**Background**

People who have lost hand movement after a stroke need many repetitions a day, more than a therapist can give. A rehabilitation clinic supplier wants a pneumatic hand rehabilitation glove with a small pump unit for use at home. It closes and opens the wearer's fingers. The wearer often has only the other hand to operate it.

**Goals**

- Move all five digits of the right hand. From straight, bend each finger by at least 140° summed over its joints, and the thumb, trained alone, by 130°. Open all of them to straight.
- Carry 0.1 kg on the last segment of each finger, as when holding a light ball or cup.
- Close or open the hand within 10 s.
- Let the wearer leave out any digit, using the other hand and no tools.
- Free the hand when the unit is switched off or loses power.
- Last two years at 200 closings a day.

**Constraints**

- 30,000 sets a year, at a manufacturing cost of about €20.
- Fingers up to 18 mm thick, thumb up to 22 mm.
- At most 300 g on the hand and wrist.
- Pump unit within 140 x 130 x 60 mm, fittings included, to share a bedside table. The hand must work 1 m away from it.
- Supply: a household USB-C adapter, 5 V and 2 A; rated input 6.5 W. The plug's boot measures up to 12.35 x 6.5 mm.
- A mirror glove's switch connects by a 3.5 mm jack plug, 14 mm long.
- Air lines and actuators withstand 1 bar. A control fault must not exceed that pressure.
- Dry indoor use, against the skin.

# The design

**What the hand asks for**

1. **The load case is a straight finger held level.** The load on the last segment sits up to about 97 mm from the knuckle's crease, so 0.1 kg asks for 0.98 N x 97 mm = 0.095 N m. It applies both ways: closing with the palm up, opening with the palm down. The finger's own weight and muscle tone come on top.

2. **Bellows on the back of each digit do the work.** Cords and motors are the alternative. At 10 mm from the joint a cord needs 9.5 N, which is easy, but it only pulls. Each digit then needs a second cord on the palm side, where the cup is held, and five drives strain the cost aim. A bellows pushes under pressure and pulls under suction, and leaves the palm clear apart from a strap.

**Fitting enough force between the fingers**

3. **The bellows is 18.5 mm over its crests and 11.5 mm at its necks.** I take 14.5 mm as its effective diameter, or 165 mm². Its axis lies 13 mm above the crease in the cloth.
   - Opening at -50 kPa: 165 x 0.05 = 8.3 N, or 0.107 N m.
   - Closing at 80 kPa: 13.2 N, less about 3 N for the folds in a fist, gives 10 N or 0.13 N m.

   Opening decides the size: 0.095 N m needs 146 mm². A much larger bellows does not fit, because the finger roots are only 20 to 22 mm apart.

4. **Four folds at 2 mm pitch lie between neighbouring holders.** The long fingers have seven groups, the little finger and thumb six. A long finger's 280° of travel lengthens its bellows by 13 mm x 4.89 rad = 64 mm. Over 28 folds the mean pitch becomes 4.3 mm, of about 8 mm of wall in a fold. The shut folds lean back 7° per holder, so the empty glove opens past straight.

5. **The bellows are blow-moulded in LDPE, a soft plastomer grade, with a 0.35 mm wall.** Rubber moulding would mean stripping each deep-folded piece off a core, 450,000 times a year. I use 15 lengths per glove from four moulds, lap-welded under the clips. The tip lengths have a 7.5 mm waist and get a 7.5 mm parison; the others get 8 mm. The price is ten laps that one tube per digit would avoid. A ring groove stiffens each single-wall neck against suction.

**Holding a soft tube on soft cloth**

6. **Snap-in holders of PA6 carry the bellows.** Each glove has 28 clips, five root collars and five tip caps. An 11.5 mm neck passes a 10 mm mouth into an 11.6 mm eye. At the ends, a 14 mm bead hooks behind the cap's wall and the inlet nipple's flange behind the collar's, so suction cannot draw the bellows out lengthways.

7. **The holders are staked through the cloth to backing plates.** With 38 feet and two studs each, separate rivets would add 76 pieces. The studs are moulded on and their heads lie flush in countersinks. A 1.5 mm lining covers the plates toward the skin.

8. **The glove is 2 mm fabric-faced neoprene.** It is its own hinge, so no pivot has to line up with the wearer's joints. Flat pieces are die-cut and the finger sleeves are shaped over forms. One joint panel serves four fingers and one tip panel three. Hook patches make the cuff and strap adjustable.

**One air source for five digits**

9. **The pump stands on the table.** Pump and solenoids weigh 62 + 2 x 16 + 8 = 102 g. On top of a worn part estimated at 210 g they would break the 300 g limit before any housing. A 1.3 m hose with a 4 mm bore links the two.

10. **Five hand valves select the digits.** Five more solenoids at 1.1 W would raise pump and coils from 5.8 W to 11.3 W, above the adapter's 10 W. They would also cost more and need wires or five hoses to the hand. A quarter turn of a 27 mm handle shuts a digit off. A plain shut-off would lock the air or suction in that digit, and hold it even with the unit off. So the plug has a 2.5 mm side bore, which opens the shut digit to the room through a vent in the barrel's side. The acetal plug turns in a greased NBR liner, squeezed by a fifth, which seals all three ports and holds the setting.

11. **One diaphragm pump gives both pressure and suction.** It is rated 3 L/min, +120 and -60 kPa. Two three-way solenoids connect the hose to its outlet or its inlet. All digits take an estimated 0.2 L to close: 4 s at free flow, longer against pressure.

12. **A pressure sensor ends each stroke.** A timer would overfill a thumb trained alone, since it takes about a fifth of the air. Limits are +80 and -50 kPa. A relief valve opens at 90 kPa, and a normally open valve vents the hose without power.

**Packing the table unit**

13. **The pump lies across the front, the three-way solenoids stand behind it and the board hangs above.** The ABS case measures 118 x 104 x 45 mm. Its walls lean in 7 mm toward the foot, which also releases them from the mould. The pump hangs in a rubber sleeve and its head rests on foam, to keep its shaking out of the case.

14. **The deck carries the keys and the display.** It holds board, diffuser and acrylic panel and masks the lamps from each other, so the top is built and tested as one unit. Three springs sense touch through the panel, without openings or moving keys.

**Making**

- Injection moulding: holders, plates, nipples, valves, wrist box, distributor, case, deck, panel, diffuser and solenoid clamp. At 840,000 clips and 1.14 million plates a year, tooling is cheap per piece. Shapes get draft and cored feet.
- Extrusion blow moulding: bellows. Vent the crests, and cut up first samples to measure the wall.
- Die cutting and sewing: cloth. Rubber moulding: valve liners and pump sleeve. Circuit board making and wire coiling: control board and touch springs.
- Bought: pump, solenoids, sensor, relief valve, tubes, hose, fittings, connectors, screws and feet.

**Assembly and service**

1. Fit the jack, spigot, air block and sleeved pump in the case.
2. Build the top, plug in leads and sensor tube with it held 50 mm up, then fit four screws and the feet.
3. Sew cuff, back and panels; tack on the wrist box base.
4. Stake holders to plates through the open cloth, then sew on lining and sleeves.
5. Lay the distributor in the wrist box. Press in the bellows from the side, weld in the nipples, fit valves and tubes, and sew on the palm strap. The valves' vents face the little finger's side. Then fill the glove from a test line and shut one handle after another: each digit must go slack, and those still open stay firm. This shows any valve, plug or liner that sits the wrong way round.
6. Connect the hose, tie it in the wrist box and close the cover with two screws from below.

The feet cover the case screws and must be peeled off for repair. The wrist box screws lie clear of the cuff.

**Check against the brief**

- Bend: met by the empty glove. Fingertips reach the palm strap at 156° (little) to 169° past straight, for 140° asked; the thumb alone reaches 153°, for 130°. On a hand: to be tested. With all digits closing, the index stops the thumb early.
- Opening to straight: to be tested on stiff hands; the empty glove leans 42 to 49° beyond. Nothing stops a limp finger at straight: a therapist must set a safe limit before release, and the glove then needs a stop there.
- 0.1 kg per finger: to be tested. Opening has 0.107 against 0.095 N m, before finger weight and muscle tone. Worn, the lever is about 1.5 times as long, for 0.16 N m; work out those two against it before release.
- 10 s stroke: to be tested.
- Leaving out a digit: met, by one handle each.
- Freeing the hand: met with each handle at either stop. The normally open valve vents the digits in use, and a digit shut off is vented by its own hand valve. A handle left halfway: to be tested. By the bores, the vent opens at 44° of the turn and the supply shuts at 46°, but rubber pressed into the ports may leave a few degrees where both are shut and the digit stays as it is. The liner's 3 mm ports must then be wider. There is no separate emergency stop.
- Two years, 146,000 closings: to be tested. Deep folds thin at their crests, and their fatigue life is open. The pump runs about 400 h at 5 s a stroke; its maker must confirm that life.
- Finger and thumb size: to be tested. The finger sleeve's mouth is about 62 mm round inside the lining; an 18 mm finger needs 57 mm.
- 300 g worn: to be tested; estimated at 210 g.
- Against the skin: to be tested in long sessions; the lining covers the plates.
- Dry indoor use: met; no part needs a seal against water there.
- Pump unit: met, 118 x 115 x 48.5 mm with feet and hose fitting, of 140 x 130 x 60 mm.
- 1 m distance: met, 1.3 m hose.
- Supply: met for the adapter's 2 A and for the plug, whose 12.35 x 6.5 mm boot enters an opening of 13.4 x 7.6 mm. The rated 6.5 W isn't shown: the unit draws an estimated 1.25 A, or 6.25 W, of which pump and coils take 5.8 W. Measure it at 80 kPa; above 6.5 W the pump must run slower.
- Mirror plug: met, 14.5 mm of depth for a 14 mm plug.
- 1 bar: to be tested, above all at the welds. Control fault: to be tested. The relief valve opens at 90 kPa, but must also pass the pump's flow below 100 kPa.
- Suction fault: to be tested. The pump can reach -60 kPa, where a neck blown too thin may collapse. Set the necks' least wall from this.
- Sideways pull on a neck: to be tested; a few newtons may unsnap it. If so, narrow the clips' 10 mm mouth.
- €20 at 30,000 sets a year: not costed. Bought units, sewing, staking and welding must be priced before release. One pump, hand valves, shared panels and moulded studs serve it.

design.py (build123d, millimetres) builds the pieces and their assembly, and ends with product, the parts list, where each made piece names the folder of its shop programs. Its other words: bodies: what moves as one, the first standing still; joins: how the copies of a body hold; joints: a tree, each at 0 in the pose drawn; stops: copies that meet at the end of a range; cables: drawn only; order: each copy with the way it comes from, and how far; show: about six seconds of the product at work; stands: false if it is held, hung or bolted down; mounted: what a wall, door or bench holds; slings: cloth or cord fast to two bodies; bends: pressed aside as the other moves; yearly: how many are made in a year; spec: the ratings, loads, sizes and flows of such a product; drives: what moves each axis; tools: tool points with their payload. Part 1 of 3:

FILE: design.py
"""Pneumatic hand rehabilitation glove (right hand) with its pump unit."""

import math
from functools import cache, partial
from itertools import cycle

from build123d import *


# ---- Actuators. A finger's frame lies on the bellows' axis at the root collar: Y to the tip, Z off the back of the hand.
FOLDS, FOLD_PITCH = 4, 2  # as blown and in the open hand; 4.3 to 4.6 in a fist, of the 8 that a fold unrolls to
GROUP_LENGTH = FOLDS * FOLD_PITCH
CREST_R, NECK_R = 9.25, 5.75
BELLOWS_WALL, CREST_ROUND, TROUGH_ROUND = 0.35, 0.68, 0.25
SOCKET_MOUTH, SPIGOT_END, SPIGOT_SHOULDER = -1.5, 3, -2.3  # from the middle of the holder in which two lengths lap
BEAD_R, BEAD_FACES, BEAD_ROUND = 7, (-2, 0.8), 0.8  # a bead at the tip hooks behind the cap's wall, and the nipple's flange behind the collar's
WAIST_R = 3.75  # behind the bead, where the bellows passes the cap's wall
GROOVE, GROOVE_ROUND = 1.7, 0.5  # round the middle of a neck: its depth to where the flanks meet, at 90 degrees
LEAN = 7  # degrees by which the open finger leans back from one clip to the next
NECK_HALF, KNEE_R = 3.1, 15  # a neck is straight in its holder, and turns by half of the lean at each end
LEAN_R = KNEE_R + (NECK_HALF * math.cos(math.radians(LEAN / 2)) + GROUP_LENGTH / 2) / math.sin(math.radians(LEAN / 2))
AXIS_HEIGHT = 12.5  # the bellows' axis above the cloth
CREASE = AXIS_HEIGHT + 0.5  # a finger bends in its cloth, just under the feet
CLIP_WIDTH, CLIP_LENGTH, CLIP_FOOT, CLIP_R, CLIP_MOUTH = 20, 7.5, 6, 8.4, 10
EYE_PLAY = 0.05
EYE_R = NECK_R + EYE_PLAY  # a neck lies unstrained in its holder, behind the narrower mouth
CLIP_CORES, COLLAR_CORES = ((-9.4, 8, 3.6), (6.8, -5, 2.6)), ((-9.9, 7.4, 2.4), (7.4, -6.5, 1.8))  # two slots: z, width, height; a hole: x, z, diameter
PLATE, PLATE_SINK = (18, CLIP_LENGTH, 1.2), 0.7  # each foot is staked to a plate, which is drawn so far into the cloth
STUD_D, STUD_PITCH, STUD_HOLE, STUD_HEAD = 2.4, 10, 2.6, (4.4, 0.8)  # the head fills a countersink: across, deep
ARCH_R, ARCH_WALL = 9.5, 2.2
CAP_WIDTH, CAP_R, CAP_FOOT, CAP_CROWN, CAP_BULGE, CAP_EDGE = 19, 9, 6.5, 3.2, 0.8, 0.8
CAP_WALL, CAP_STUDS, CAP_CATCH = 1.7, 3.8, 0.75
COLLAR_BACK, MELT_ROOM = -5.5, 0.5  # the weld's bead has this room between the nipple's flange and the collar's wall
STUB_ROOT, NIPPLE_WALL, NIPPLE_FLANGE = 3.8, 1.4, 6.7
DRAFT = 1

# name: groups of folds, those before the knuckle, range of each joint, twist of the joints' axes.
# With the backward lean taken off, the fingers curl by 230 degrees, to a fist, and the thumb by 185, across the palm.
FINGERS = {
    "index": (7, 1, (100, 105, 75), 11),
    "middle": (7, 1, (100, 105, 75), -2),
    "ring": (7, 1, (100, 105, 75), -16),
    "little": (6, 1, (100, 100, 75), -27),
    "thumb": (6, 0, (60, 80, 90), 33),
}
# Where the collars stand on the back panel: across it from its middle facet's edge, along the hand, splay, pitch.
COLLARS = {"index": (-8, 71.5, 13.5, 0), "middle": (12, 80, 5, -0.5), "ring": (33, 74.5, -7.5, -2.5), "little": (55, 74, -21.5, 1.5)}
THUMB_ROOT = (-66.5, 33.5, -24, 4, -37, -77)  # x, y, z, splay, pitch, roll
TIP = {name: f[0] for name, f in FINGERS.items()}  # the foot of the tip cap
FOUR, LONG = list(COLLARS), ["index", "middle", "ring"]
JOINTS, JOINT_GROUPS = ("knuckle", "second joint", "end joint"), 2

# ---- Cloth: fabric-faced neoprene.
CLOTH, LINING, TAPE = 2, 1.5, 1
CLOTH_R = LEAN_R + AXIS_HEIGHT + CLOTH / 2
CLOTH_PITCH = CLOTH_R * math.radians(LEAN)
FINGER_EDGES, THUMB_EDGES = (-12.5, 12.5), (-12.5, 21)  # left and right of the bellows
THUMB_WAIST, THUMB_FLARE = 14, 20  # beside the strap the thumb's right edge is drawn in so far, and widens again over this length
FINGERTIP, THUMB_TIP = 18, 17  # past the cap
TIP_TURN_AT, TIP_TURN = 7.5, (8, 10)  # past the cap the back turns down onto its sleeve: radius, angle
# name: length, depth, the radius of its sides, where its slit lies from the mouth. Empty, a sleeve lies flat; its girth takes a finger of 18 and a thumb of 22.
SLEEVES = {"Finger sleeve": (69, 13, 9, 15), "Little sleeve": (55, 13, 9, 13), "Thumb sleeve": (52, 19, 11, None)}
SLEEVE_LEVEL, SLEEVE_END, SLEEVE_NOSE, SLIT, SLIT_LIP = 20, 5, 1.8, (11, 2.5), 3.2  # level so far from the mouth, it falls to this depth so far past the tip
CLOTH_CREASE = 2.5  # the tightest hollow of a form that the cloth follows
SEAM_NIP = 0.2  # how far a seam draws two pieces of cloth into each other
PUNCHED_HOLE = 2  # stretches over a foot's stud
PANEL_END = 4.2  # the panels butt along the edge of a foot, in flat seams that are cemented and blind-stitched from below
LINING_R, LINING_INSET = CLOTH_R + (CLOTH + LINING) / 2, 1.5
KNUCKLE_FLARE = 18  # from the collar's width to the finger's
# Each knuckle panel carries the web to its neighbour on the thumb's side. Its round notch ends so far from its own collar, and from the neighbour's.
WEBS, WEB_DEPTH = {"middle": (58.5, 63), "ring": (66, 63.5), "little": (60, 65)}, 0.4
# The thumb's knuckle panel runs back onto the cuff and up to the back panel: (distance from the collar, across, radius).
THUMB_GUSSET = [(4, THUMB_EDGES[0]), (-15, -15, 4), (-23, -5, 4), (-17, 8), (11, 27, 3), (20, THUMB_WAIST, 8)]
CUFF_R, CUFF_LEFT, CUFF_RIGHT, CUFF_REAR, CUFF_FRONT = 24, -28, -6, -10, 44
CUFF_SLANT, CUFF_TAB, BINDING = 11, 26, 7
# The back panel lies in facets, one under each collar, from the thumb's side; its wing goes round the edge of the hand to the cuff.
BACK_FACETS, BACK_BENDS, FACET_R = (13, 17, CUFF_RIGHT - CUFF_LEFT, 20, 20), (9, 15, 14, 8), 6
WING_BEND, WING_LENGTH, WING_WRAP = (10, 122), 32.5, 36
STRAP_WIDTH, STRAP_SEWN_AT, STRAP_HEADING, STRAP_SKEW = 25, (-24, 47), 22, 8
STRAP_ROOT, STRAP_RISE, STRAP_BACK, STRAP_WEB = 38, (20, 9), 21, (8, 166)  # bends: radius, angle
STRAP_PALM, STRAP_HEEL, STRAP_DROP, STRAP_CUFF_R, STRAP_END = 31, (20, 42), 29, 14, 40
PAD_WIDTH, PAD_PALM, PAD_WRAP, PAD_MOUTH = 30, 30, 125, 5  # the pad's mouth lies so far past the axis of the strap's bend
LOBE_R, LOBE_PITCH = 6.5, 12  # inside the pad's two lobes
PATCH, PATCH_FROM_TIP = (26, 16), 24
THREAD, STITCH, STITCH_SLANT, SEAM_INSET = 0.35, 2.5, 25, 1.3
ZIGZAG_SLANT, ZIGZAG_THROW = 52, 4
TAG_D, TAG_TAIL, TAG_REACH, FILM = 18, 10, 17, 0.3

# ---- Air lines.
TUBE_BORE, BRANCH_D, HOSE_D = 4, 7, 6
TAG_R = (BRANCH_D + FILM) / 2 - 0.1  # the tag's curled tail grips the tube
BARB_D, BARB_STEM, BARB_BORE, BARB_LENGTH = 4.7, 4.3, 2.6, 7.5
PORT_PITCH, PORT_HEIGHT, REAR_PORT = 17, 10, 23
FRONT_PORTS = [PORT_PITCH * (k - 1.5) for k in range(4)]
VALVE_D, VALVE_HALF, VALVE_STOP = 11.5, 6, 3
VALVE_BORE, VALVE_TAPER, VALVE_FLOOR, PLUG_D, LUG = 8.8, 1 / 40, 1.6, 7.1, 2.4  # the plug turns in a greased rubber liner
LINER_LENGTH, LINER_SQUEEZE, LINER_PORT, LINER_KEY = 7, 0.2, 3, (0.5, 1.5)
VALVE_VENT = 2.5  # the plug's side bore: with the handle shut it meets the finger's tube, and the passage meets the vent in the barrel's side
# Each valve hangs in its finger's tube, behind its neighbour on the thumb's side, so that their handles pass each other: x, y, z, splay, pitch, roll.
VALVES = {"index": (-30.5, 43, 12, 17, 3, 4), "middle": (-11.5, 41.5, 12, 13, 3, 3), "ring": (7, 38.5, 10.5, 9, 1, 3), "little": (25, 33.5, 9.5, 4, -4, 10), "thumb": (-66.5, -4, -5, 0, -20, -14)}
PLUG_PLAY, RETAINER_DISC = 0.15, 1.3
HANDLE_LENGTH, HANDLE_WIDTH, HANDLE_BLEND, HUB_D, HANDLE_LOW, HANDLE_TOP = 27, 3.6, 3, 9, 9.5, 14
BOX_HEIGHT, BOX_WALL, BOX_TAPER, BOX_RIM = 21, 1.6, 4, (1.5, 0.4)
BOX_CORNERS = [(33.5, -23.5, 7), (37.5, -2, 40), (33.5, 19.5, 8), (0, 26, 45)]  # half of the foot's outline: x, y, radius
BOX_MIDDLE, BOX_BOSS, BOX_HEAD, BOX_PILOT = -2, 4.5, 4.5, 1.8
BOX_SCREWS = [(-29.5, -14.5), (31.5, BOX_MIDDLE)]  # both lie clear of the cuff, so that a driver reaches them from below
BOX_TACKS, TACK_SLIT, TACK_PITCH = [(x, y) for x in (-23, -11, 1) for y in (-4, 11)], (5, 1.6), 4  # the base is bar-tacked through back panel and cuff
CHAMBER, CHAMBER_WALL, CHAMBER_HALF, PORT_BORE = (57.6, 12), 1.4, 4.5, 2.1  # the distributor
LID_TONGUE, CEMENT = (1.2, 2.8), 0.05  # thick, deep; the bond line
COIL_CENTRE, COIL_R, COIL_TURNS = (8, 180), 36, 3.5  # the hose's slack, on the table

# ---- Pump unit. Its frame lies under the middle of the case, the keys toward -Y.
CASE, CASE_R, CASE_HEIGHT, CASE_LEAN, CASE_WALL, CASE_RIM = (118, 104), 35, 45, 7, 2, 1
CASE_TAPER = math.degrees(math.atan(CASE_LEAN / CASE_HEIGHT))
PANEL, DECK, DIFFUSER = 1.5, 2, 1
DECK_TOP = CASE_HEIGHT - PANEL
GATE_AT, GATE_WELL, GATE_GAP = (0, -14.5), (6, 0.8), 0.6  # a dimple in the deck takes the stub of the panel's sprue, and the gaps round deck and diffuser those of their gates
KEYS, KEY_D = [(-20, -19.5), (0, -29), (20, -19.5)], 13
DIGIT_Y, DIGIT_STEP, SEGMENT = 13.5, 17, (15.2, 2.4)
SEGMENTS = [(0, DIGIT_Y + k * DIGIT_STEP, 0) for k in (1, 0, -1)] + [(i * DIGIT_STEP / 2, DIGIT_Y + k * DIGIT_STEP / 2, 90) for k in (1, -1) for i in (-1, 1)]
MODE_LAMPS, RUN_LAMP = [(-24, DIGIT_Y + k * 12.5) for k in (1, 0, -1)], (14.5, DIGIT_Y + DIGIT_STEP / 2)
JACK_HEIGHT, JACK_HOLE = 24, 5.3
FOOT_D, FOOT_HEIGHT = 12, 3.5
POSTS, POST_JOINT = [(i * 36, k * 28) for i in (-1, 1) for k in (-1, 1)], 20
PILOT, SCREW_CLEAR, BOSS_D = 2.1, 3, 5.4  # for 2.6 thread-forming screws
BOARD, BOARD_TOP, BOARD_X, BOARD_FRONT, BOARD_REAR, BOARD_R = 1.6, 36, 31, -40, 47.4, 6  # 0.9 clear of the leaning wall
BOARD_SCREWS = [(i * 26.5, y) for i in (-1, 1) for y in (-35, 40)]
SOCKETS = {"pump": (25.5, 30), "inlet valve": (-10, 39), "outlet valve": (-19, 39), "vent valve": (14, -36.5), "mirror": (-18, -36.5)}
COILS = [name for name in SOCKETS if name != "mirror"]
POLES = {**dict.fromkeys(COILS, 2), "mirror": 3}  # the switch's plug fits no coil's socket
SENSOR_AT, SENSOR, SENSOR_PORTS = (19.5, 16), (12, 12, 6), (2.1, 3.6)  # under the board; its ports: off the middle, below the board
USB_X, USB_FACE, USB_DEPTH, USB_OPENING = 5, BOARD_REAR + 0.8, 6.8, (13.4, 7.6, 1.5)  # takes the largest boot of a USB-C plug, 12.35 x 6.5
SPRING_D, SPRING_WIRE, SPRING_FREE = 10, 0.4, 11
PUMP_Y, PUMP_Z, PUMP_FACE, PUMP_HEAD, PUMP_MOTOR, PUMP_PORTS = -17, 17, -28, (27, 27), (24.4, 31), 6
SLEEVE_X, SLEEVE_LENGTH, SLEEVE_WALL, SLEEVE_GRIP, SLEEVE_EARS = 16, 22, 2, 0.3, 18.5
EAR_SEAT, EAR_COLLAR, EAR_SQUEEZE, EAR_WASHER = 7, 4.2, 0.3, 7.5  # a collar through each ear stops its screw
PUMP_PAD, PUMP_PAD_X = (12, 12, 2), -20  # foam under the pump's head
SOLENOID, SOLENOID_HEAD, SOLENOID_Y, CLAMP_X = (20, 15, 13), (11, 9), (9, 31), -8
SOLENOID_Z = CASE_WALL + SOLENOID[2] / 2
VENT, VENT_X, VENT_HOOK = (15, 10, SOLENOID[2]), 42.5, (7, 1.4, 0.6)  # hook: width at its root, thickness, catch
SHUT_OFF = 3.5  # the lean of the faces where the mould's halves meet
INNER_TUBE, INNER_PORT, INNER_BARB, TEE_ARM = (5, 2.5), (3.1, 2, 6), 3.6, 3.5  # tube: outside, bore; port: outside, bore, length
SPIGOT_X, SPIGOT_Z, SPIGOT_THREAD, NUT_THREAD = 16, 23.5, 6, 8
SPIGOT_HEX, SPIGOT_SEAT = 10, 46.6  # its hexagon lies 2 deep in a pocket of the rear wall, with its floor at this y; 1 N m presses the flats with 15 MPa
JACK, JACK_NOSE, JACK_FRONT, JACK_CATCH = (8, 11.5, 6), (5, 3.5), -46, 0.5  # the nose stands out as far as the wall leans over a plug's body


def turned(x=0, y=0, z=0, splay=0, pitch=0, roll=0):
    return Pos(x, y, z) * Rot(0, 0, splay) * Rot(pitch, 0, 0) * Rot(0, roll, 0)


def point(place, x=0, y=0, z=0):
    return (place * Pos(x, y, z)).position


def way(place, x=0, y=0, z=0):
    return point(place, x, y, z) - place.position


def station(k):
    """The frame on a bellows' axis, k clips from its collar."""
    return Pos(0, 0, LEAN_R) * Rot(LEAN * k, 0, 0) * Pos(0, 0, -LEAN_R)


TO_X, TO_Z = Rot(0, 0, -90), Rot(90, 0, 0)  # these lay what is built along Y along X or Z
UNIT = turned(z=FOOT_HEIGHT, splay=-28)
HAND = turned(17, -35, 168 + FOOT_HEIGHT, pitch=40, roll=22)  # under the middle of the wrist box, Y to the fingers
CREASES = {name: [f[1] + JOINT_GROUPS * k for k in range(3)] for name, f in FINGERS.items()}  # the last foot before each joint
STARTS = {name: [0, *CREASES[name][1:], TIP[name]] for name in FINGERS}  # the foot at which each length of bellows and each panel starts; last, the tip
VALVE = {name: turned(*place) for name, place in VALVES.items()}
DISTRIBUTOR = Pos(0, BOX_MIDDLE, PORT_HEIGHT)
PUMP = Pos(PUMP_FACE, PUMP_Y, PUMP_Z)
MIRROR_JACK = Pos(0, JACK_FRONT, JACK_HEIGHT)
INLET_VALVE = turned(CLAMP_X - 5, SOLENOID_Y[0], SOLENOID_Z, splay=180)
OUTLET_VALVE = turned(CLAMP_X + 5, SOLENOID_Y[1], SOLENOID_Z)
LOWER_TEE, UPPER_TEE = Pos(23, SOLENOID_Y[0], SOLENOID_Z), Pos(SPIGOT_X, SOLENOID_Y[0], SPIGOT_Z)
VENT_TEE, SENSOR_TEE = (turned(VENT_X, SOLENOID_Y[0], z, splay=90) for z in (SOLENOID_Z, SPIGOT_Z))
VENT_VALVE = VENT_TEE * Pos(-TEE_ARM - 2 * INNER_PORT[2] - 1, 0, 0)
PRESSURE_SENSOR = Pos(*SENSOR_AT, BOARD_TOP - BOARD)
RELIEF = UPPER_TEE * Pos(-TEE_ARM - 2 * INNER_PORT[2] - 1, 0, 0)
SPIGOT = turned(SPIGOT_X, SPIGOT_SEAT, SPIGOT_Z, pitch=-0.6 * DRAFT)


# ================================================================ actuators

def across(y):
    """A sketch plane square to a finger or tube: x to the right, y up, its normal toward -Y."""
    return Plane.XZ.offset(-y)


def spun(points, axis=Axis.Y):
    """The solid of revolution of an outline in the XY plane."""
    with BuildPart() as part:
        with BuildSketch():
            with BuildLine():
                Polyline(points, close=True)
            make_face()
        revolve(axis=axis)
    return part.part


def barb(start):
    """A hose tail along Y for tube of 4 bore, with its root at start."""
    tip = start + BARB_LENGTH
    return spun([(0, start - 1), (BARB_D / 2 + 0.06, start - 1), (BARB_STEM / 2, tip - 3), (BARB_D / 2, tip - 2.8), (BARB_STEM / 2 - 0.1, tip), (0, tip)])


def rod(d, start, end):
    """A round bar along Y."""
    return spun([(0, start), (d / 2, start), (d / 2, end), (0, end)])


BORE_R = NECK_R - BELLOWS_WALL


def half_fold(inset, r):
    """From a trough of radius r at y = 0 to the crest: the outer face, or the face so far inside it."""
    crest, trough = Vector(CREST_R - CREST_ROUND, FOLD_PITCH / 2), Vector(r + TROUGH_ROUND, 0)
    depth = crest - trough
    lean = math.atan2(depth.Y, depth.X) - math.asin((CREST_ROUND + TROUGH_ROUND) / depth.length)
    square = Vector(-math.sin(lean), math.cos(lean))
    with BuildLine(mode=Mode.PRIVATE) as fold:
        root = RadiusArc((r - inset, 0), trough + square * (TROUGH_ROUND + inset), TROUGH_ROUND + inset)
        flank = Line(root @ 1, crest - square * (CREST_ROUND - inset))
        TangentArc(flank @ 1, (CREST_R - inset, FOLD_PITCH / 2), tangent=flank % 1)
    return fold.line


def fold_line(inset, end_r):
    """A face of a group of folds from y = 0 onward."""
    troughs = [NECK_R] * FOLDS + [end_r]
    halves = [(Pos(0, k * FOLD_PITCH), half_fold(inset, r)) for k, r in enumerate(troughs)]
    return [place * half for place, half in halves[:-1]] + [place * half.mirror(Plane.XZ) for place, half in halves[1:]]


def fold_group(end_r):
    """Four folds along Y, from a neck to a neck or waist of radius end_r."""
    faces = fold_line(0, end_r) + fold_line(BELLOWS_WALL, end_r)
    with BuildPart() as part:
        with BuildSketch():
            with BuildLine():
                add(faces)
                for r, y in ((NECK_R, 0), (end_r, GROUP_LENGTH)):
                    Line((r - BELLOWS_WALL, y), (r, y))
            make_face()
        revolve(axis=Axis.Y)
    return part.part


def neck(start, end):
    return spun([(BORE_R, start), (NECK_R, start), (NECK_R, end), (BORE_R, end)])


def grooved_neck():
    """A neck of single wall. The groove is the ring that keeps it round under suction."""
    with BuildPart() as part:
        with BuildSketch() as section:
            rounds, faces = [], []
            for inset in (0, BELLOWS_WALL):
                r, depth = NECK_R - inset, GROOVE + inset * (math.sqrt(2) - 1)
                corners, rim = [(r, -depth), (r - depth, 0), (r, depth)], GROOVE_ROUND + BELLOWS_WALL - inset
                faces.append([(r, -NECK_HALF), *corners, (r, NECK_HALF)])
                rounds += zip(corners, (rim, GROOVE_ROUND + inset, rim))
            Polygon(faces[0] + faces[1][::-1], align=None)
            for corner, radius in rounds:
                fillet(section.vertices().sort_by_distance((*corner, 0))[0], radius)
        revolve(axis=Axis.Y)
    return part.part


KNEE = Pos(0, 0, KNEE_R) * Rot(LEAN / 2, 0, 0) * Pos(0, 0, -KNEE_R)


def knee(r):
    """The end of a neck or waist, which turns toward its folds."""
    with BuildPart() as part:
        with BuildSketch(Plane.XZ):
            Circle(r)
            Circle(r - BELLOWS_WALL, mode=Mode.SUBTRACT)
        revolve(axis=Axis((0, 0, KNEE_R), (1, 0, 0)), revolution_arc=LEAN / 2)
    return part.part


def bellows_span(end_r):
    """What lies between one holder and the next."""
    start = Pos(0, NECK_HALF)
    return [start * knee(NECK_R), start * KNEE * fold_group(end_r), start * KNEE * Pos(0, GROUP_LENGTH) * knee(end_r)]


def bellows_spigot():
    """It laps into the next length's neck. As blown, a dome shuts it."""
    end, step, wall = SPIGOT_END + 3, SPIGOT_SHOULDER - 0.6, BELLOWS_WALL
    return spun([(BORE_R, -NECK_HALF), (NECK_R, -NECK_HALF), (NECK_R, step), (BORE_R, SPIGOT_SHOULDER), (BORE_R, end), (0, end),
                 (0, end - wall), (BORE_R - wall, end - wall), (BORE_R - wall, SPIGOT_SHOULDER - 0.1), (BORE_R, step - 0.1)])


def bellows_bead():
    """The shut tip, on its waist."""
    (near, far), wall, bore = BEAD_FACES, BELLOWS_WALL, WAIST_R - BELLOWS_WALL
    with BuildPart() as part:
        with BuildSketch() as section:
            Polygon((bore, -NECK_HALF), (WAIST_R, -NECK_HALF), (WAIST_R, near), (BEAD_R, near + 0.1), (BEAD_R, far - 0.2), (0, far), (0, far - wall),
                    (BEAD_R - wall, far - wall - 0.2), (BEAD_R - wall, near + wall + 0.1), (WAIST_R - wall / 3, near + wall), (bore, near + wall / 3), align=None)
            outside, inside = section.vertices().group_by(Axis.X)[:-3:-1]
            fillet(outside, BEAD_ROUND)
            fillet(inside, BEAD_ROUND - wall)
        revolve(axis=Axis.Y)
    return part.part


# name: its groups of folds, its far end
# Each length is blown in the curve in which it lies on the open hand
BELLOWS = {"Root bellows": (JOINT_GROUPS + 1, bellows_spigot), "Bellows": (JOINT_GROUPS, bellows_spigot), "Tip bellows": (JOINT_GROUPS, bellows_bead), "Little tip bellows": (JOINT_GROUPS - 1, bellows_bead)}


def in_a_row(solids):
    """Solids that meet face to face, as one."""
    with BuildPart() as part:
        add(solids[0].fuse(*solids[1:], glue=True, tol=1e-4) if solids[1:] else solids[0])
    return part.part


BLOWN_NECK = -6


@cache
def blown_bellows(name):
    """A length as it leaves the mould, with its second neck at the origin."""
    groups, end = BELLOWS[name]
    spans = [*[bellows_span(NECK_R)] * (groups - 1), bellows_span(WAIST_R if end is bellows_bead else NECK_R)]
    places = [station(k - 1) for k in range(groups + 1)]
    held = [neck(BLOWN_NECK, NECK_HALF), *[grooved_neck()] * (groups - 1), end()]
    return in_a_row([place * shape for place, shape in zip(places, held)] + [place * shape for place, span in zip(places, spans) for shape in span])


@cache
def make_bellows(name):
    """Two parallel knives trim its neck and its dome. Pressure opens the folds; they spring back, and suction draws them shut."""
    blown, (groups, end) = blown_bellows(name), BELLOWS[name]
    with BuildPart() as part:
        add(blown)
        split(bisect_by=across(point(station(-1), y=SOCKET_MOUTH).Y), keep=Keep.BOTTOM)
        if end is bellows_spigot:
            split(bisect_by=across(point(station(groups - 1), y=SPIGOT_END).Y), keep=Keep.TOP)
    return part.part


def nipple_bore():
    """Wide in the spigot, which keeps the wall even."""
    tip, r = -STUB_ROOT - BARB_LENGTH, BORE_R - NIPPLE_WALL
    return spun([(0, tip), (BARB_BORE / 2 - 0.1, tip), (BARB_BORE / 2, SPIGOT_SHOULDER - 0.3), (r - 0.1, SPIGOT_SHOULDER + 0.3), (r, SPIGOT_END), (0, SPIGOT_END)])


def make_inlet_nipple():
    """The rigid tail for a finger's tube. It is welded into the bellows' first neck, which it locks in the collar's eye, and its flange hooks behind the collar's wall."""
    body = spun([(0, -STUB_ROOT), (BRANCH_D / 2, -STUB_ROOT), (NIPPLE_FLANGE, 0.1 - STUB_ROOT), (NIPPLE_FLANGE, SPIGOT_SHOULDER), (BORE_R, SPIGOT_SHOULDER), (BORE_R, SPIGOT_END - 0.5), (BORE_R - 0.4, SPIGOT_END), (0, SPIGOT_END)])
    hose_tail, bore = Rot(0, 0, 180) * barb(STUB_ROOT), nipple_bore()
    with BuildPart() as part:
        add([body, hose_tail])
        add(bore, mode=Mode.SUBTRACT)
    return part.part


PLATE_TOP = PLATE_SINK - CLOTH - AXIS_HEIGHT


def stud_end(staked, under):
    """The outline of a stud's end. As moulded it stands out of the face under by the volume of its head; a hot punch stakes it flush."""
    r, hole, head, deep = STUD_D / 2, STUD_HOLE / 2, STUD_HEAD[0] / 2, STUD_HEAD[1]
    tip = under + deep - deep * (hole ** 2 + hole * head + head ** 2) / (3 * r ** 2)
    return [(r, under + deep), (hole, under + deep), (head, under), (0, under)] if staked else [(r, tip + 0.2), (r - 0.3, tip - 0.1), (0, tip - 0.1)]


def studs(staked, y=0):
    """A foot's two studs, which pass cloth and plate."""
    stud = TO_Z * spun([(0, 0.2 - AXIS_HEIGHT), (STUD_D / 2 + 0.5, 0.2 - AXIS_HEIGHT), (STUD_D / 2 + 0.03, -AXIS_HEIGHT - 0.3), *stud_end(staked, PLATE_TOP - PLATE[2])])
    return [Pos(s * STUD_PITCH / 2, y) * stud for s in (-1, 1)]


def stud_hole(thickness):
    """Down from z = 0, with the countersink for the head below."""
    return TO_Z * spun([(0, 0), (STUD_HOLE / 2, 0), (STUD_HOLE / 2, STUD_HEAD[1] - thickness), (STUD_HEAD[0] / 2, -thickness), (0, -thickness)])


def make_backing_plate():
    """Lies between cloth and lining, on a foot's studs."""
    sink = stud_hole(PLATE[2])
    with BuildPart() as part:
        with BuildSketch():
            RectangleRounded(*PLATE[:2], 3.5)
        extrude(amount=-PLATE[2])
        fillet(part.edges().group_by(Axis.Z)[0], 0.7)
        with GridLocations(STUD_PITCH, 0, 2, 1):
            add(sink, mode=Mode.SUBTRACT)
    return part.part


def throat(y):
    """The eye of a hook and its flared mouth, through which the neck is squeezed."""
    lip, half = CLIP_MOUTH / 2, CLIP_WIDTH / 2
    with BuildSketch(across(y)) as sketch:
        Polygon((0, lip), (-3.5, lip), (-half - 1, lip + 2.5), (-half - 1, CLIP_FOOT - AXIS_HEIGHT - 0.4), (-3.5, -lip), (0, -lip), align=None)
        Circle(EYE_R)
    return sketch.sketch


def foot_cores(y, slot, heel):
    """The cored holes that keep a foot's walls even."""
    with BuildSketch(across(y)) as sketch:
        with Locations((0, slot[0])), GridLocations(slot[1] + 1.3, 0, 2, 1):
            RectangleRounded(*slot[1:], 0.8)
        with Locations(heel[:2]):
            Circle(heel[2] / 2)
    return sketch.sketch


def make_clip(staked=True):
    """A hook on a foot: the bellows' neck snaps in from the side."""
    half, foot, eye, cores, pins = CLIP_WIDTH / 2, CLIP_FOOT - AXIS_HEIGHT, throat(0), foot_cores(0, *CLIP_CORES), studs(staked)
    with BuildPart() as part:
        with BuildSketch(Plane.XZ) as outline:
            with BuildLine():
                Polyline((-5.5, CLIP_R - 0.5), (-half, -2), (-half, -AXIS_HEIGHT), (half, -AXIS_HEIGHT), (half, foot), (CLIP_R, -3), (CLIP_R, 3.5), (5.5, CLIP_R - 0.5))
                ThreePointArc((5.5, CLIP_R - 0.5), (0, CLIP_R + 0.3), (-5.5, CLIP_R - 0.5))
            make_face()
            add(Plane.XZ.to_local_coords(eye), mode=Mode.SUBTRACT)
            fillet(outline.vertices().filter_by(lambda v: abs(v.X) > 5), 0.7)
        extrude(amount=CLIP_LENGTH / 2, both=True, taper=DRAFT)
        extrude(cores, CLIP_LENGTH / 2, both=True, taper=-DRAFT, mode=Mode.SUBTRACT)
        add(pins)
    return part.part


def arch(y, half, r, corner=0):
    """The outline of tip cap and root collar."""
    with BuildSketch(across(y)) as sketch:
        with BuildLine():
            Polyline((-r, 0), (-half, -AXIS_HEIGHT), (half, -AXIS_HEIGHT), (r, 0))
            TangentArc((r, 0), (-r, 0), tangent=(r - half, AXIS_HEIGHT))
        make_face()
        if corner:
            fillet(sketch.vertices().group_by(Axis.Y)[0], corner)
    return sketch.sketch


def cap_block(inset, rear, foot, crown):
    """An arch from a drafted rear face to a bowed end face that leans back from foot to crown."""
    outline, lean = arch(CAP_FOOT + 2, CAP_WIDTH / 2 - inset, CAP_R - inset), (AXIS_HEIGHT + CAP_R) * math.tan(math.radians(DRAFT))
    with BuildPart() as part:
        extrude(outline, 2 * CAP_FOOT, dir=(0, -1, 0))
        with BuildSketch(Plane.YZ):
            with BuildLine():
                Polyline((crown, CAP_R + 0.5), (rear + lean, CAP_R + 0.5), (rear, -AXIS_HEIGHT), (foot, -AXIS_HEIGHT))
                SagittaArc((crown, CAP_R + 0.5), (foot, -AXIS_HEIGHT), CAP_BULGE)
            make_face()
        extrude(amount=CAP_WIDTH, both=True, mode=Mode.INTERSECT)
        if not inset:
            end = part.faces().sort_by(Axis.Y)[-1]
            fillet([e for e in end.edges() if e.center().Z > 1 - AXIS_HEIGHT], CAP_EDGE)
    return part.part


CAP_SEAT = BEAD_FACES[0] - 0.1  # the inner face of the cap's rear wall


def cap_room():
    """The room for the bead, open toward the cloth; two pillars in its front corners carry the studs."""
    room = cap_block(CAP_WALL, CAP_SEAT - 0.3, CAP_FOOT - CAP_WALL, CAP_CROWN - CAP_WALL)
    with BuildPart() as part:
        add(room)
        with BuildSketch(Plane.XY.offset(-AXIS_HEIGHT)):
            with Locations((STUD_PITCH / 2 - 1.7, CAP_STUDS - 1.7)):
                Rectangle(CAP_FOOT, CAP_FOOT, align=Align.MIN)
            mirror(about=Plane.YZ)
        extrude(amount=AXIS_HEIGHT + CAP_R, taper=-DRAFT, mode=Mode.SUBTRACT)
    return part.part


def cap_notch():
    """The way in from the side: the waist slides into it, and the bead snaps through it."""
    with BuildPart() as part:
        for r, rear in ((BEAD_R - CAP_CATCH, CAP_SEAT - 0.3), (WAIST_R + EYE_PLAY, -CLIP_LENGTH)):
            with BuildSketch(across(BEAD_FACES[1] + 0.3)):
                with BuildLine():
                    Polyline((0, r), (-3 * ARCH_R, r + 0.4), (-3 * ARCH_R, -r - 0.4), (0, -r))
                    ThreePointArc((0, -r), (r, 0), (0, r))
                make_face()
            extrude(amount=2 * CLIP_LENGTH)
            split(bisect_by=Plane((0, rear, 0), z_dir=way(Rot(0, 0, DRAFT), y=1)))
    return part.part


def make_tip_cap(staked=True):
    """The last fold pushes on its rear wall, and the bead pulls on it."""
    rear = -CLIP_LENGTH / 2 - (AXIS_HEIGHT + CLIP_R) * math.tan(math.radians(DRAFT))
    body, hollows, pins = cap_block(0, rear, CAP_FOOT, CAP_CROWN), [cap_room(), cap_notch()], studs(staked, CAP_STUDS)
    with BuildPart() as part:
        add(body)
        add(hollows, mode=Mode.SUBTRACT)
        add(pins)
    return part.part


def make_root_collar(staked=True):
    """The first fold pushes on its front wall, and the nipple's flange pulls on it."""
    front = CLIP_LENGTH / 2
    outline, eye, cores, pins = arch(front, CLIP_WIDTH / 2, ARCH_R, 0.8), throat(front), foot_cores(front - 2, *COLLAR_CORES), studs(staked)
    with BuildPart() as part:
        extrude(outline, front - COLLAR_BACK, taper=DRAFT)
        extrude(eye, front - COLLAR_BACK, taper=-DRAFT, mode=Mode.SUBTRACT)
        with BuildSketch(across(SPIGOT_SHOULDER + MELT_ROOM)):
            Circle(ARCH_R - ARCH_WALL)
            Rectangle(2 * ARCH_R, 2 * (ARCH_R - ARCH_WALL), align=(Align.MAX, Align.CENTER))
        extrude(amount=-COLLAR_BACK, taper=-DRAFT, mode=Mode.SUBTRACT)
        extrude(cores, -2 * COLLAR_BACK, taper=-DRAFT, mode=Mode.SUBTRACT)
        add(pins)
    return part.part


# ================================================================ cloth
# A cloth piece is a flat pattern and the runs in which it lies along X: a flat length, or (mid radius, angle), upward if positive.

def run_length(run):
    return run[0] * math.radians(abs(run[1])) if isinstance(run, tuple) else run


def run_end(run, share=1):
    if not isinstance(run, tuple):
        return Pos(run * share, 0, 0)
    r = math.copysign(run[0], run[1])
    return Pos(0, 0, r) * Rot(0, -run[1] * share, 0) * Pos(0, 0, -r)


def along(runs, x, y=0):
    """The frame in the middle of the cloth at the pattern's point x, y."""
    place = Pos(0, y, 0)
    for run in runs:
        if x <= run_length(run):
            return place * run_end(run, x / run_length(run))
        place, x = place * run_end(run), x - run_length(run)
    return place * Pos(x, 0, 0)


def curved(face, r, length, thickness):
    """A flat face, centred on x = 0, laid round a cylinder of signed radius r."""
    under = r + thickness / 2
    edges = []
    for edge in face.outer_wire().edges():
        points = [Vector(under * math.sin(p.X / r), p.Y) for p in (edge @ (k / 8) for k in range(9))]
        straight = edge.geom_type == GeomType.LINE and min(abs((edge % 0).X), abs((edge % 0).Y)) < 1e-6
        edges.append(Edge.make_line(points[0], points[-1]) if straight else Edge.make_spline(points))
    prism = Solid.extrude(Pos(0, 0, -abs(r)) * Face(Wire(edges)), (0, 0, 2 * abs(r)))
    half = length / 2 / r * 1.05
    arc = Edge.make_three_point_arc(*[(under * math.sin(a), -150, r - under * math.cos(a)) for a in (-half, 0, half)])
    return Solid.thicken((Face.extrude(arc, (0, 300, 0)) & prism).face(), thickness, normal_override=(0, 0, 1))


def draped(pattern, runs, thickness=CLOTH):
    """The pattern laid along its runs; z = 0 is the middle of the cloth."""
    solids, start, blank = [], 0, Face(pattern.face().outer_wire())
    for run in runs:
        steps = math.ceil(abs(run[1]) / 95) if isinstance(run, tuple) else 1
        length = run_length(run) / steps
        for middle in (start + (k + 0.5) * length for k in range(steps)):
            for face in (Pos(-middle, 0) * blank & Face.make_rect(length, 400)).faces():
                flat = not isinstance(run, tuple)
                solid = Solid.extrude(Pos(0, 0, -thickness / 2) * face, (0, 0, thickness)) if flat else curved(face, math.copysign(run[0], run[1]), length, thickness)
                solids.append(along(runs, middle) * solid)
        start += run_length(run)
    with BuildPart() as part:
        add(solids[0].fuse(*solids[1:], glue=True, tol=1e-3) if solids[1:] else solids[0])
        for hole in pattern.face().inner_wires():
            with Locations(along(runs, *tuple(hole.edge().arc_center)[:2])):
                Cylinder(PUNCHED_HOLE / 2, 2 * thickness, mode=Mode.SUBTRACT)
    return part.part


def outline(corners, feet=()):
    """A pattern through corners (x, y) or (x, y, radius), with two punched holes for each foot (x, y, the angle of their line)."""
    with BuildSketch() as sketch:
        with BuildLine():
            Polyline([c[:2] for c in corners], close=True)
        make_face()
        for x, y, r in (c for c in corners if any(c[2:])):
            fillet(sketch.vertices().sort_by_distance((x, y, 0))[0], r)
        for x, y, angle in feet:
            with Locations(Location((x, y), angle)), GridLocations(STUD_PITCH, 0, 2, 1):
                Circle(PUNCHED_HOLE / 2, mode=Mode.SUBTRACT)
    return sketch.sketch


# A panel's pattern runs along X from its rear edge; s is the distance from a foot along the back, and x lies to the right of the bellows.

def edges(name):
    return THUMB_EDGES if name == "thumb" else FINGER_EDGES


def flat(s, x, start, r=CLOTH_R):
    return (s - start) * r / CLOTH_R, -x


def leaning(length, r=CLOTH_R):
    """The run in which a length of the back, or its lining, lies."""
    return r, math.degrees(length / CLOTH_R)


def panel(corners, start, feet=(), r=CLOTH_R):
    """A pattern through corners (s, x[, radius]) that starts at s = start, and its run; feet: the distances of those that stand on it."""
    return outline([(*flat(s, x, start, r), *radius) for s, x, *radius in corners], [(s - start, 0, 90) for s in feet]), [leaning(max(c[0] for c in corners) - start, r)]


PANEL_START, JOINT_LENGTH = PANEL_END - SEAM_NIP, JOINT_GROUPS * CLOTH_PITCH
KNUCKLE_START = -PANEL_END


def neighbours_edge(name, s):
    """The right edge of the finger on the thumb's side, s from that one's collar, as (s, x) of this finger."""
    x = CLIP_WIDTH / 2 + (FINGER_EDGES[1] - CLIP_WIDTH / 2) * min(1, max(0, (s - PANEL_END) / (KNUCKLE_FLARE - PANEL_END)))
    p = point(ROOT[name].inverse() * ROOT[FOUR[FOUR.index(name) - 1]] * station(s / CLOTH_PITCH), x - SEAM_NIP, 0, LEAN_R - CLOTH_R)
    return math.atan2(p.Y, LEAN_R - p.Z) * CLOTH_R, p.X


def web_notch(name, start, r=CLOTH_R, inset=0):
    """The round edge of a web in the pattern, from the neighbour to the finger itself."""
    own, other = WEBS[name]
    a, b = Vector(flat(*neighbours_edge(name, other), start, r)), Vector(flat(own, FINGER_EDGES[0], start, r))
    out = (b - a).normalized()
    return Edge.make_three_point_arc(a - out * inset, (a + b) / 2 + out.cross(Vector(0, 0, WEB_DEPTH * (b - a).length + inset)), b + out * inset)


def knuckle_corners(name):
    """From the right of the collar round the panel's end to the left of the collar."""
    left, right = (THUMB_EDGES[0], THUMB_WAIST) if name == "thumb" else FINGER_EDGES
    half, end = CLIP_WIDTH / 2, STARTS[name][1] * CLOTH_PITCH + PANEL_END
    corners = [(PANEL_START, half), (KNUCKLE_FLARE, right), (end, right), (end, left)]
    if name not in WEBS:
        return [*corners, (KNUCKLE_FLARE, left), (PANEL_START, -half)]
    own, other = WEBS[name]
    seam = [neighbours_edge(name, s) for s in (other, (other + KNUCKLE_FLARE) / 2, KNUCKLE_FLARE, PANEL_START)]
    return [*corners, (own, left), *[corner for corner in seam if corner[0] > PANEL_START + 1], (PANEL_START, seam[-1][1])]


def webbed(name, corners, start, feet=(), r=CLOTH_R):
    pattern, runs = panel(corners, start, feet, r)
    if name in WEBS:
        notch = web_notch(name, start, r)
        with BuildSketch() as sketch:
            add(pattern)
            with BuildLine():
                add(notch)
                Line(notch @ 0, notch @ 1)
            make_face(mode=Mode.SUBTRACT)
        pattern = sketch.sketch
    return pattern, runs


def knuckle_panel(name):
    return webbed(name, knuckle_corners(name), PANEL_START, [(k + 1) * CLOTH_PITCH for k in range(STARTS[name][1])])


def knuckle_lining(name):
    """It starts behind the collar's plate."""
    half = CLIP_WIDTH / 2 - 0.5
    return webbed(name, [(KNUCKLE_START, half), *knuckle_corners(name), (KNUCKLE_START, -half)], KNUCKLE_START, r=LINING_R)


THUMB_TAIL = -min(corner[0] for corner in THUMB_GUSSET)


def thumb_knuckle_panel():
    end = STARTS["thumb"][1] * CLOTH_PITCH + PANEL_END
    corners = [*THUMB_GUSSET, (end, THUMB_WAIST), (end, THUMB_EDGES[0])]
    return panel(corners, -THUMB_TAIL, [k * CLOTH_PITCH for k in range(STARTS["thumb"][1] + 1)])[0], [THUMB_TAIL, leaning(end)]


def strip(name, end, inset=0, corner=0):
    left, right = edges(name)[0] + inset, edges(name)[1] - inset
    return [(PANEL_START, right), (end, right, corner), (end, left, corner), (PANEL_START, left)]


def joint_corners(name, inset=0):
    (start, right), *rest = corners = strip(name, JOINT_LENGTH + PANEL_END, inset)
    return [(start, THUMB_WAIST - inset), (start + THUMB_FLARE, right, THUMB_FLARE), *rest] if name == "thumb" else corners


def joint_panel(name):
    return panel(joint_corners(name), PANEL_START, [CLOTH_PITCH, JOINT_LENGTH])


def joint_lining(name):
    return panel(joint_corners(name, SEAM_NIP), PANEL_START, r=LINING_R)


def to_cap(name):
    """From the foot before the end joint."""
    return (TIP[name] - STARTS[name][2]) * CLOTH_PITCH


def past_cap(name):
    return THUMB_TIP if name == "thumb" else FINGERTIP


def tip_runs(name, start):
    turn = (TIP_TURN[0], -TIP_TURN[1])
    return [leaning(to_cap(name) + TIP_TURN_AT - start), turn, past_cap(name) - TIP_TURN_AT - run_length(turn)]

def tip_panel(name):
    (left, right), clips = edges(name), [k * CLOTH_PITCH for k in range(1, TIP[name] - STARTS[name][2])]
    corners = strip(name, to_cap(name) + past_cap(name), corner=(right - left) / 2 - 0.01)
    return panel(corners, PANEL_START, [*clips, to_cap(name) + CAP_STUDS])[0], tip_runs(name, PANEL_START)


def tip_lining(name):
    """It lies inside the sleeve, and ends past the cap's plate."""
    return panel(strip(name, to_cap(name) + CAP_STUDS + PANEL_END, LINING_INSET, 3), PANEL_START, r=LINING_R)


def sleeve_form(name, inset=0, past=0):
    """The outside of a sleeve or the room in it, with its rim on z = 0 and the tip of the cloth at y = 0."""
    length, depth, side, slit_at = SLEEVES[name]
    left, right = THUMB_EDGES if name == "Thumb sleeve" else FINGER_EDGES
    half, run, fall = (right - left) / 2 + CLOTH - SEAM_NIP, length + SLEEVE_NOSE - SLEEVE_LEVEL, depth - SLEEVE_END
    crown, level = (run ** 2 + fall ** 2) / (2 * fall), SLEEVE_LEVEL - length
    with BuildPart() as part:
        with BuildSketch(Plane.XY.offset(-2 * side)):
            with Locations((0, SLEEVE_NOSE - length)):
                SlotOverall(2 * (length - inset), 2 * (half - inset), rotation=90)
        extrude(amount=2 * (side + depth))
        with BuildSketch(Plane.YZ):
            with Locations((level, depth - crown)):
                Circle(crown - inset)
                Rectangle(2 * length, crown - inset, align=(Align.MAX, Align.MIN))
        extrude(amount=half + 1, both=True, mode=Mode.INTERSECT)
        with Locations((0, -length - past, -2 * side)):
            Box(4 * half, 2 * length, 4 * side, align=(Align.CENTER, Align.MIN, Align.MIN), mode=Mode.INTERSECT)
        fillet([e for e in part.edges() if e.bounding_box().min.Z > -side and e.bounding_box().size.Y > 1], side - inset)
        split(bisect_by=Plane.XY.offset(-past))
        if inset and slit_at:  # the slit under the finger's joint
            with BuildSketch():
                with Locations((0, slit_at - length)):
                    SlotOverall(*SLIT)
            extrude(amount=depth + SLIT_LIP)
            fillet(part.edges(Select.NEW), SLIT_LIP)
    return part.part


@cache
def make_sleeve(name):
    """One piece, sewn round the edge of the back from its mouth to the tip."""
    outside, room = sleeve_form(name), sleeve_form(name, CLOTH, 1)
    with BuildPart() as part:
        add(outside)
        add(room, mode=Mode.SUBTRACT)
    return part.part


CUFF_FLAT = CUFF_RIGHT - CUFF_LEFT
CUFF_LAP = CLOTH + TAPE - SEAM_NIP
CUFF_RUNS = [CUFF_FLAT, (CUFF_R, 180), CUFF_FLAT, (CUFF_R + CUFF_LAP / 2, 180), CUFF_FLAT, (CUFF_R + CUFF_LAP, math.degrees(CUFF_TAB / (CUFF_R + CUFF_LAP)))]
CUFF = turned(CUFF_RIGHT, 0, -1.5 * CLOTH - 2 * CUFF_R) * Rot(0, 0, 180)  # it starts under the wrist and winds round the thumb's side; the pattern's y points to the elbow


def cuff_corners(runs):
    """The rear edge, which is cut back under the wrist, and the round end of the tab."""
    marks, end, back = [sum(map(run_length, runs[:k])) for k in range(1, 5)], sum(map(run_length, runs)), -CUFF_REAR - CUFF_SLANT
    return [(marks[0], back), (marks[1], -CUFF_REAR), (marks[2], -CUFF_REAR), (marks[3], back), (end, back - 4, 15), (end, 6 - CUFF_FRONT, 15), (marks[3], -CUFF_FRONT)]


def cuff():
    corners, thumb = cuff_corners(CUFF_RUNS), CUFF_FLAT + run_length(CUFF_RUNS[1]) / 2
    front = [(thumb + 26, -CUFF_FRONT, 8), (thumb - 4, 22 - CUFF_FRONT, 10), (thumb - 34, 4 - CUFF_FRONT, 8), (0, 4 - CUFF_FRONT, 4)]
    return outline([(0, corners[0][1], 4), *corners, *front]), CUFF_RUNS


BINDING_OUT = (CLOTH + TAPE) / 2 - SEAM_NIP
BINDING_RUNS = [(run[0] + BINDING_OUT, run[1]) if isinstance(run, tuple) else run for run in CUFF_RUNS]
BINDING_START = CUFF_FLAT + run_length(BINDING_RUNS[1]) / 3


def bound_cuff():
    """The cuff's outline in the binding's layer, from where the binding starts."""
    return Pos(-BINDING_START, 0) * outline([*cuff_corners(BINDING_RUNS), (CUFF_FLAT, -CUFF_FRONT)])


def cuff_binding():
    """Runs from the thumb's side along the rear edge, and round the tab."""
    (r, angle), whole = BINDING_RUNS[1], bound_cuff()
    tab = sum(map(run_length, BINDING_RUNS[:-1])) + 1 - BINDING_START
    with BuildSketch() as tape:
        add(whole)
        offset(amount=-BINDING, kind=Kind.INTERSECTION, mode=Mode.SUBTRACT)
        Polygon((-BINDING_START, CUFF_FRONT), (-BINDING_START, -2 * CUFF_FRONT), (tab, -2 * CUFF_FRONT), (tab, -CUFF_FRONT / 2), (0, -CUFF_FRONT / 2), (0, CUFF_FRONT), align=None, mode=Mode.SUBTRACT)
    return tape.sketch, [(r, angle * 2 / 3), *BINDING_RUNS[2:]]


BACK_RUNS = [BACK_FACETS[0], *[run for angle, facet in zip(BACK_BENDS, BACK_FACETS[1:]) for run in ((FACET_R, -angle), facet)],
             (WING_BEND[0], -WING_BEND[1]), WING_LENGTH, (CUFF_R + CUFF_LAP / 2 + CLOTH - SEAM_NIP, -WING_WRAP)]
BACK_ZERO = sum(map(run_length, BACK_RUNS[:4]))  # where the middle facet starts in the pattern
BACK = Pos(CUFF_LEFT, 0, -CLOTH / 2) * along(BACK_RUNS, BACK_ZERO).inverse()


def on_back(x, y, splay, pitch=0):
    """The frame on the back panel's outside."""
    return BACK * along(BACK_RUNS, BACK_ZERO + x, y) * turned(z=CLOTH / 2, splay=splay, pitch=pitch)


ROOT = {**{name: on_back(*place) * Pos(0, 0, AXIS_HEIGHT) for name, place in COLLARS.items()}, "thumb": turned(*THUMB_ROOT)}


def back_panel():
    """Carries the wrist box and the four collars; its wing ties the little finger's side to the cuff, and takes the strap's hooks."""
    left, right = -BACK_ZERO, sum(map(run_length, BACK_RUNS)) - BACK_ZERO
    front = [tuple(point(turned(x, y, splay=splay), side * (CLIP_WIDTH - 1) / 2, PANEL_END))[:2] for x, y, splay, _ in COLLARS.values() for side in (-1, 1)]
    wing = [(100, 74, 20), (right, 38, 12), (right, 14, 5), (right - 24, 16, 8), (right - 34, 55, 8), (42, 57, 4)]
    corners = [(left, 68, 4), *front, *wing, (35, -8, 3), (-2, -8, 3), (-18, 19, 5), (left, 26, 3)]
    return outline([(x + BACK_ZERO, y, *r) for x, y, *r in corners], [(x + BACK_ZERO, y, splay) for x, y, splay, _ in COLLARS.values()]), BACK_RUNS


STRAP_SLOPE = 180 + STRAP_RISE[1] - STRAP_WEB[1] + STRAP_HEEL[1]
STRAP_RUNS = [STRAP_ROOT, STRAP_RISE, STRAP_BACK, (STRAP_WEB[0], -STRAP_WEB[1]), STRAP_PALM, STRAP_HEEL, STRAP_DROP, (STRAP_CUFF_R, -STRAP_SLOPE), STRAP_END]
STRAP = on_back(*STRAP_SEWN_AT, 90 + STRAP_HEADING) * Pos(-PATCH_FROM_TIP, 0, CLOTH / 2 - SEAM_NIP) * Rot(0, 0, STRAP_SKEW)
STRAP_LENGTH = sum(map(run_length, STRAP_RUNS)) / math.cos(math.radians(STRAP_SKEW)) - 1


def on_strap(distance, z):
    """The frame so far along the strap, which winds aslant round the thumb's web, and z off its middle."""
    a = math.radians(STRAP_SKEW)
    return STRAP * along(STRAP_RUNS, distance * math.cos(a), -distance * math.sin(a)) * Rot(0, 0, -STRAP_SKEW) * Pos(0, 0, z)


def palm_strap():
    return Rot(0, 0, -STRAP_SKEW) * Pos(STRAP_LENGTH / 2 + 0.25, 0) * SlotOverall(STRAP_LENGTH - 0.5, STRAP_WIDTH), STRAP_RUNS


SKEW = math.tan(math.radians(STRAP_SKEW))
PAD_RIM = SEAM_NIP - CLOTH / 2  # where the pad's two layers meet, off the middle of the strap


def on_pad(angle, z=0):
    """The frame on the strap so many degrees before it leaves the web for the palm, and z off its middle."""
    x = sum(map(run_length, STRAP_RUNS[:4])) - run_length((STRAP_WEB[0], angle))
    return STRAP * along(STRAP_RUNS, x, -x * SKEW) * Pos(0, 0, z)


PAD = on_pad(0, -STRAP_WEB[0]) * Rot(0, 0, -STRAP_SKEW)  # on the axis of the bend, X along the strap in the palm


PAD_VALLEY = math.sqrt((LOBE_R + CLOTH_CREASE) ** 2 - (LOBE_PITCH / 2) ** 2)  # the centre of the hollow between the lobes, above their hems


def pad_section(swell):
    """Two round lobes between their hems: the room in them, or the outside."""
    lobe, span, edge = Vector(LOBE_PITCH / 2, 0), LOBE_R + CLOTH_CREASE, PAD_WIDTH / 2 + 4
    hem = lobe + (math.sqrt(span ** 2 - CLOTH_CREASE ** 2), CLOTH_CREASE)
    inner, outer = (lobe + (centre - lobe) * (LOBE_R + swell) / span for centre in (Vector(0, PAD_VALLEY), hem))
    with BuildSketch(Plane(origin=(0, 0, PAD_RIM), x_dir=(0, 1, 0), z_dir=(1, 0, 0))) as sketch:
        with BuildLine():
            ThreePointArc(inner, lobe + (0, LOBE_R + swell), outer)
            RadiusArc(outer, (hem.X, swell), swell - CLOTH_CREASE)
            Polyline((hem.X, swell), (edge, swell), (edge, swell - 2 * CLOTH))
            mirror(about=Plane.YZ)
            RadiusArc((-inner.X, inner.Y), inner, swell - CLOTH_CREASE)
            Line((-edge, swell - 2 * CLOTH), (edge, swell - 2 * CLOTH))
        make_face()
    return sketch.sketch


def pad_form(section):
    """A section led round the web and on along the palm, both ways past the pad's ends."""
    sections = [PAD.inverse() * on_pad(STRAP_WEB[1] * k / 10) * section for k in range(11)]
    return in_a_row([Solid.make_loft([s.face().outer_wire() for s in sections]), Solid.extrude(sections[0].face(), (PAD_PALM + 8, 0, 0))])


def make_outer_strap_pad():
    """The plump side of the sleeve over the thumb's web; the seam down its middle draws it into two lobes."""
    shell = pad_form(pad_section(CLOTH) - pad_section(0))
    with BuildPart() as part:
        add(shell)
        with Locations((PAD_PALM, 0, -PAD_MOUTH)):
            Box(2 * PAD_PALM, PAD_WIDTH, PAD_WIDTH, align=(Align.MAX, Align.CENTER, Align.MIN), mode=Mode.INTERSECT)
    return part.part


def pad_line(z):
    """The middle of the pad in a layer z off the strap's, and that layer's runs."""
    runs = [(STRAP_WEB[0] + z, -PAD_WRAP), PAD_PALM - 2]
    return Edge.make_line((0, 0), (sum(map(run_length, runs)), -SKEW * (run_length((STRAP_WEB[0], PAD_WRAP)) + runs[1]))), runs


INNER_PAD, PAD_SEAM = PAD_RIM - CLOTH / 2, PAD_RIM + PAD_VALLEY - CLOTH_CREASE + CLOTH / 2


def inner_strap_pad():
    """The flat side of the sleeve, toward the skin."""
    (line, runs), half = pad_line(INNER_PAD), PAD_WIDTH / 2
    x, y, _ = line @ 1
    return outline([(0, half), (0, -half), (x, y - half), (x, y + half)]), runs


def valve_tag():
    """A round flag whose tail is wrapped round the tube."""
    runs = [TAG_REACH, (TAG_R, 310)]
    length = sum(map(run_length, runs))
    flag = Pos(TAG_D / 2, TAG_TAIL / 2 - 1.5) * Circle(TAG_D / 2) + Pos((length + TAG_D / 2) / 2, 0) * Rectangle(length - TAG_D / 2, TAG_TAIL - 1)
    return flag - Pos(TAG_REACH, VALVE_SHOULDER + TAG_TAIL / 2) * Circle(VALVE_D / 2 + 0.4), runs


def hook_patch():
    return Pos(PATCH[0] / 2, 0) * RectangleRounded(*PATCH, 3), [PATCH[0]]


JOINT_KINDS, TIP_KINDS = [("index", "Finger"), ("thumb", "Thumb")], [("index", "Finger"), ("little", "Little"), ("thumb", "Thumb")]
# name: its pattern and runs, its thickness
PATTERNS = {
    **{f"{name.capitalize()} knuckle panel": (partial(knuckle_panel, name), CLOTH) for name in FOUR},
    "Thumb knuckle panel": (thumb_knuckle_panel, CLOTH),
    **{f"{kind} joint panel": (partial(joint_panel, name), CLOTH) for name, kind in JOINT_KINDS},
    **{f"{kind} tip panel": (partial(tip_panel, name), CLOTH) for name, kind in TIP_KINDS},
    **{f"{name.capitalize()} lining": (partial(knuckle_lining, name), LINING) for name in FINGERS},
    **{f"{kind} joint lining": (partial(joint_lining, name), LINING) for name, kind in JOINT_KINDS},
    **{f"{kind} tip lining": (partial(tip_lining, name), LINING) for name, kind in TIP_KINDS},
    "Cuff": (cuff, CLOTH),
    "Cuff binding": (cuff_binding, TAPE),
    "Back panel": (back_panel, CLOTH),
    "Palm strap": (palm_strap, CLOTH),
    "Inner strap pad": (inner_strap_pad, CLOTH),
    "Hook patch": (hook_patch, TAPE),
    "Valve tag": (valve_tag, FILM),
}


@cache
def make_cloth(name):
    pattern, thickness = PATTERNS[name]
    return draped(*pattern(), thickness)


def stitch_pattern(line, slants):
    """A seam along a line in the XY plane: the outline of the bobbin's thread, and the needle's stitches (middle, angle), which take the slants in turn."""
    count = round(line.length / STITCH)
    shares = [min(k / count, 1 - THREAD / line.length) for k in range(count + 1)]
    holes = [line @ t for t in shares]
    sides = [[line @ t + (line % t).cross(Vector(0, 0, s * THREAD / 2)) for t in shares] for s in (-1, 1)]
    spots = [((a + b) / 2, math.degrees(math.atan2(b.Y - a.Y, b.X - a.X)) + slant) for a, b, slant in zip(holes, holes[1:], cycle(slants))]
    return outline([(p.X, p.Y) for p in sides[0] + sides[1][::-1]]), spots


def stitches(line, slant=STITCH_SLANT, throw=STITCH / 2):
    """A lockstitch on flat cloth, whose face is z = 0: the bobbin's thread is drawn into the cloth, the needle's lies on it."""
    bobbin, spots = stitch_pattern(line, [slant])
    with BuildPart() as part:
        extrude(Pos(0, 0, -THREAD) * bobbin, THREAD / 2, dir=(0, 0, -1))
        with BuildSketch(Plane.XY.offset(-THREAD)):
            with Locations(*[Location(*spot) for spot in spots]):
                Rectangle(throw, THREAD * 0.9)
        extrude(amount=1.5 * THREAD)
    return part.part


def draped_stitches(line, runs, face, slants=(STITCH_SLANT,), throw=STITCH / 2):
    """The same on cloth that lies along runs: z = 0 is its middle, and z = face the side that shows."""
    bobbin, spots = stitch_pattern(line, slants)
    thread = draped(bobbin, runs, THREAD / 2)
    with BuildPart() as part:
        add(thread)
        with Locations(*[along(runs, p.X, p.Y) * turned(z=face / 2, splay=angle) for p, angle in spots]):
            Box(throw, THREAD * 0.9, abs(face) + THREAD)
    return part.part


def make_edge_seam():
    """Along the edge of a finger, across one joint."""
    return draped_stitches(Edge.make_line((0.3, 0), (JOINT_LENGTH - 0.3, 0)), [leaning(JOINT_LENGTH)], CLOTH / 2)


def make_web_seam(name):
    line = web_notch(name, PANEL_START, inset=SEAM_INSET).trim(0.12, 0.88)
    return draped_stitches(line, knuckle_panel(name)[1], CLOTH / 2)


@cache
def make_tip_seam(name):
    """Round the tip, from the foot before the end joint."""
    left, right = edges(name)
    r, y = (right - left) / 2 - SEAM_INSET, -(left + right) / 2
    front = to_cap(name) + past_cap(name) - SEAM_INSET - r
    with BuildLine() as rim:
        Line((0.3, y - r), (front, y - r))
        ThreePointArc((front, y - r), (front + r, y), (front, y + r))
        Line((front, y + r), (0.3, y + r))
    return draped_stitches(rim.wire(), tip_runs(name, 0), CLOTH / 2)


def make_pad_seam():
    """The seam that shuts the strap's sleeve, down its middle from the web to the palm."""
    line, runs = pad_line(PAD_SEAM)
    return draped_stitches(line.trim(0.08, 0.99), runs, CLOTH / 2 + THREAD / 2)
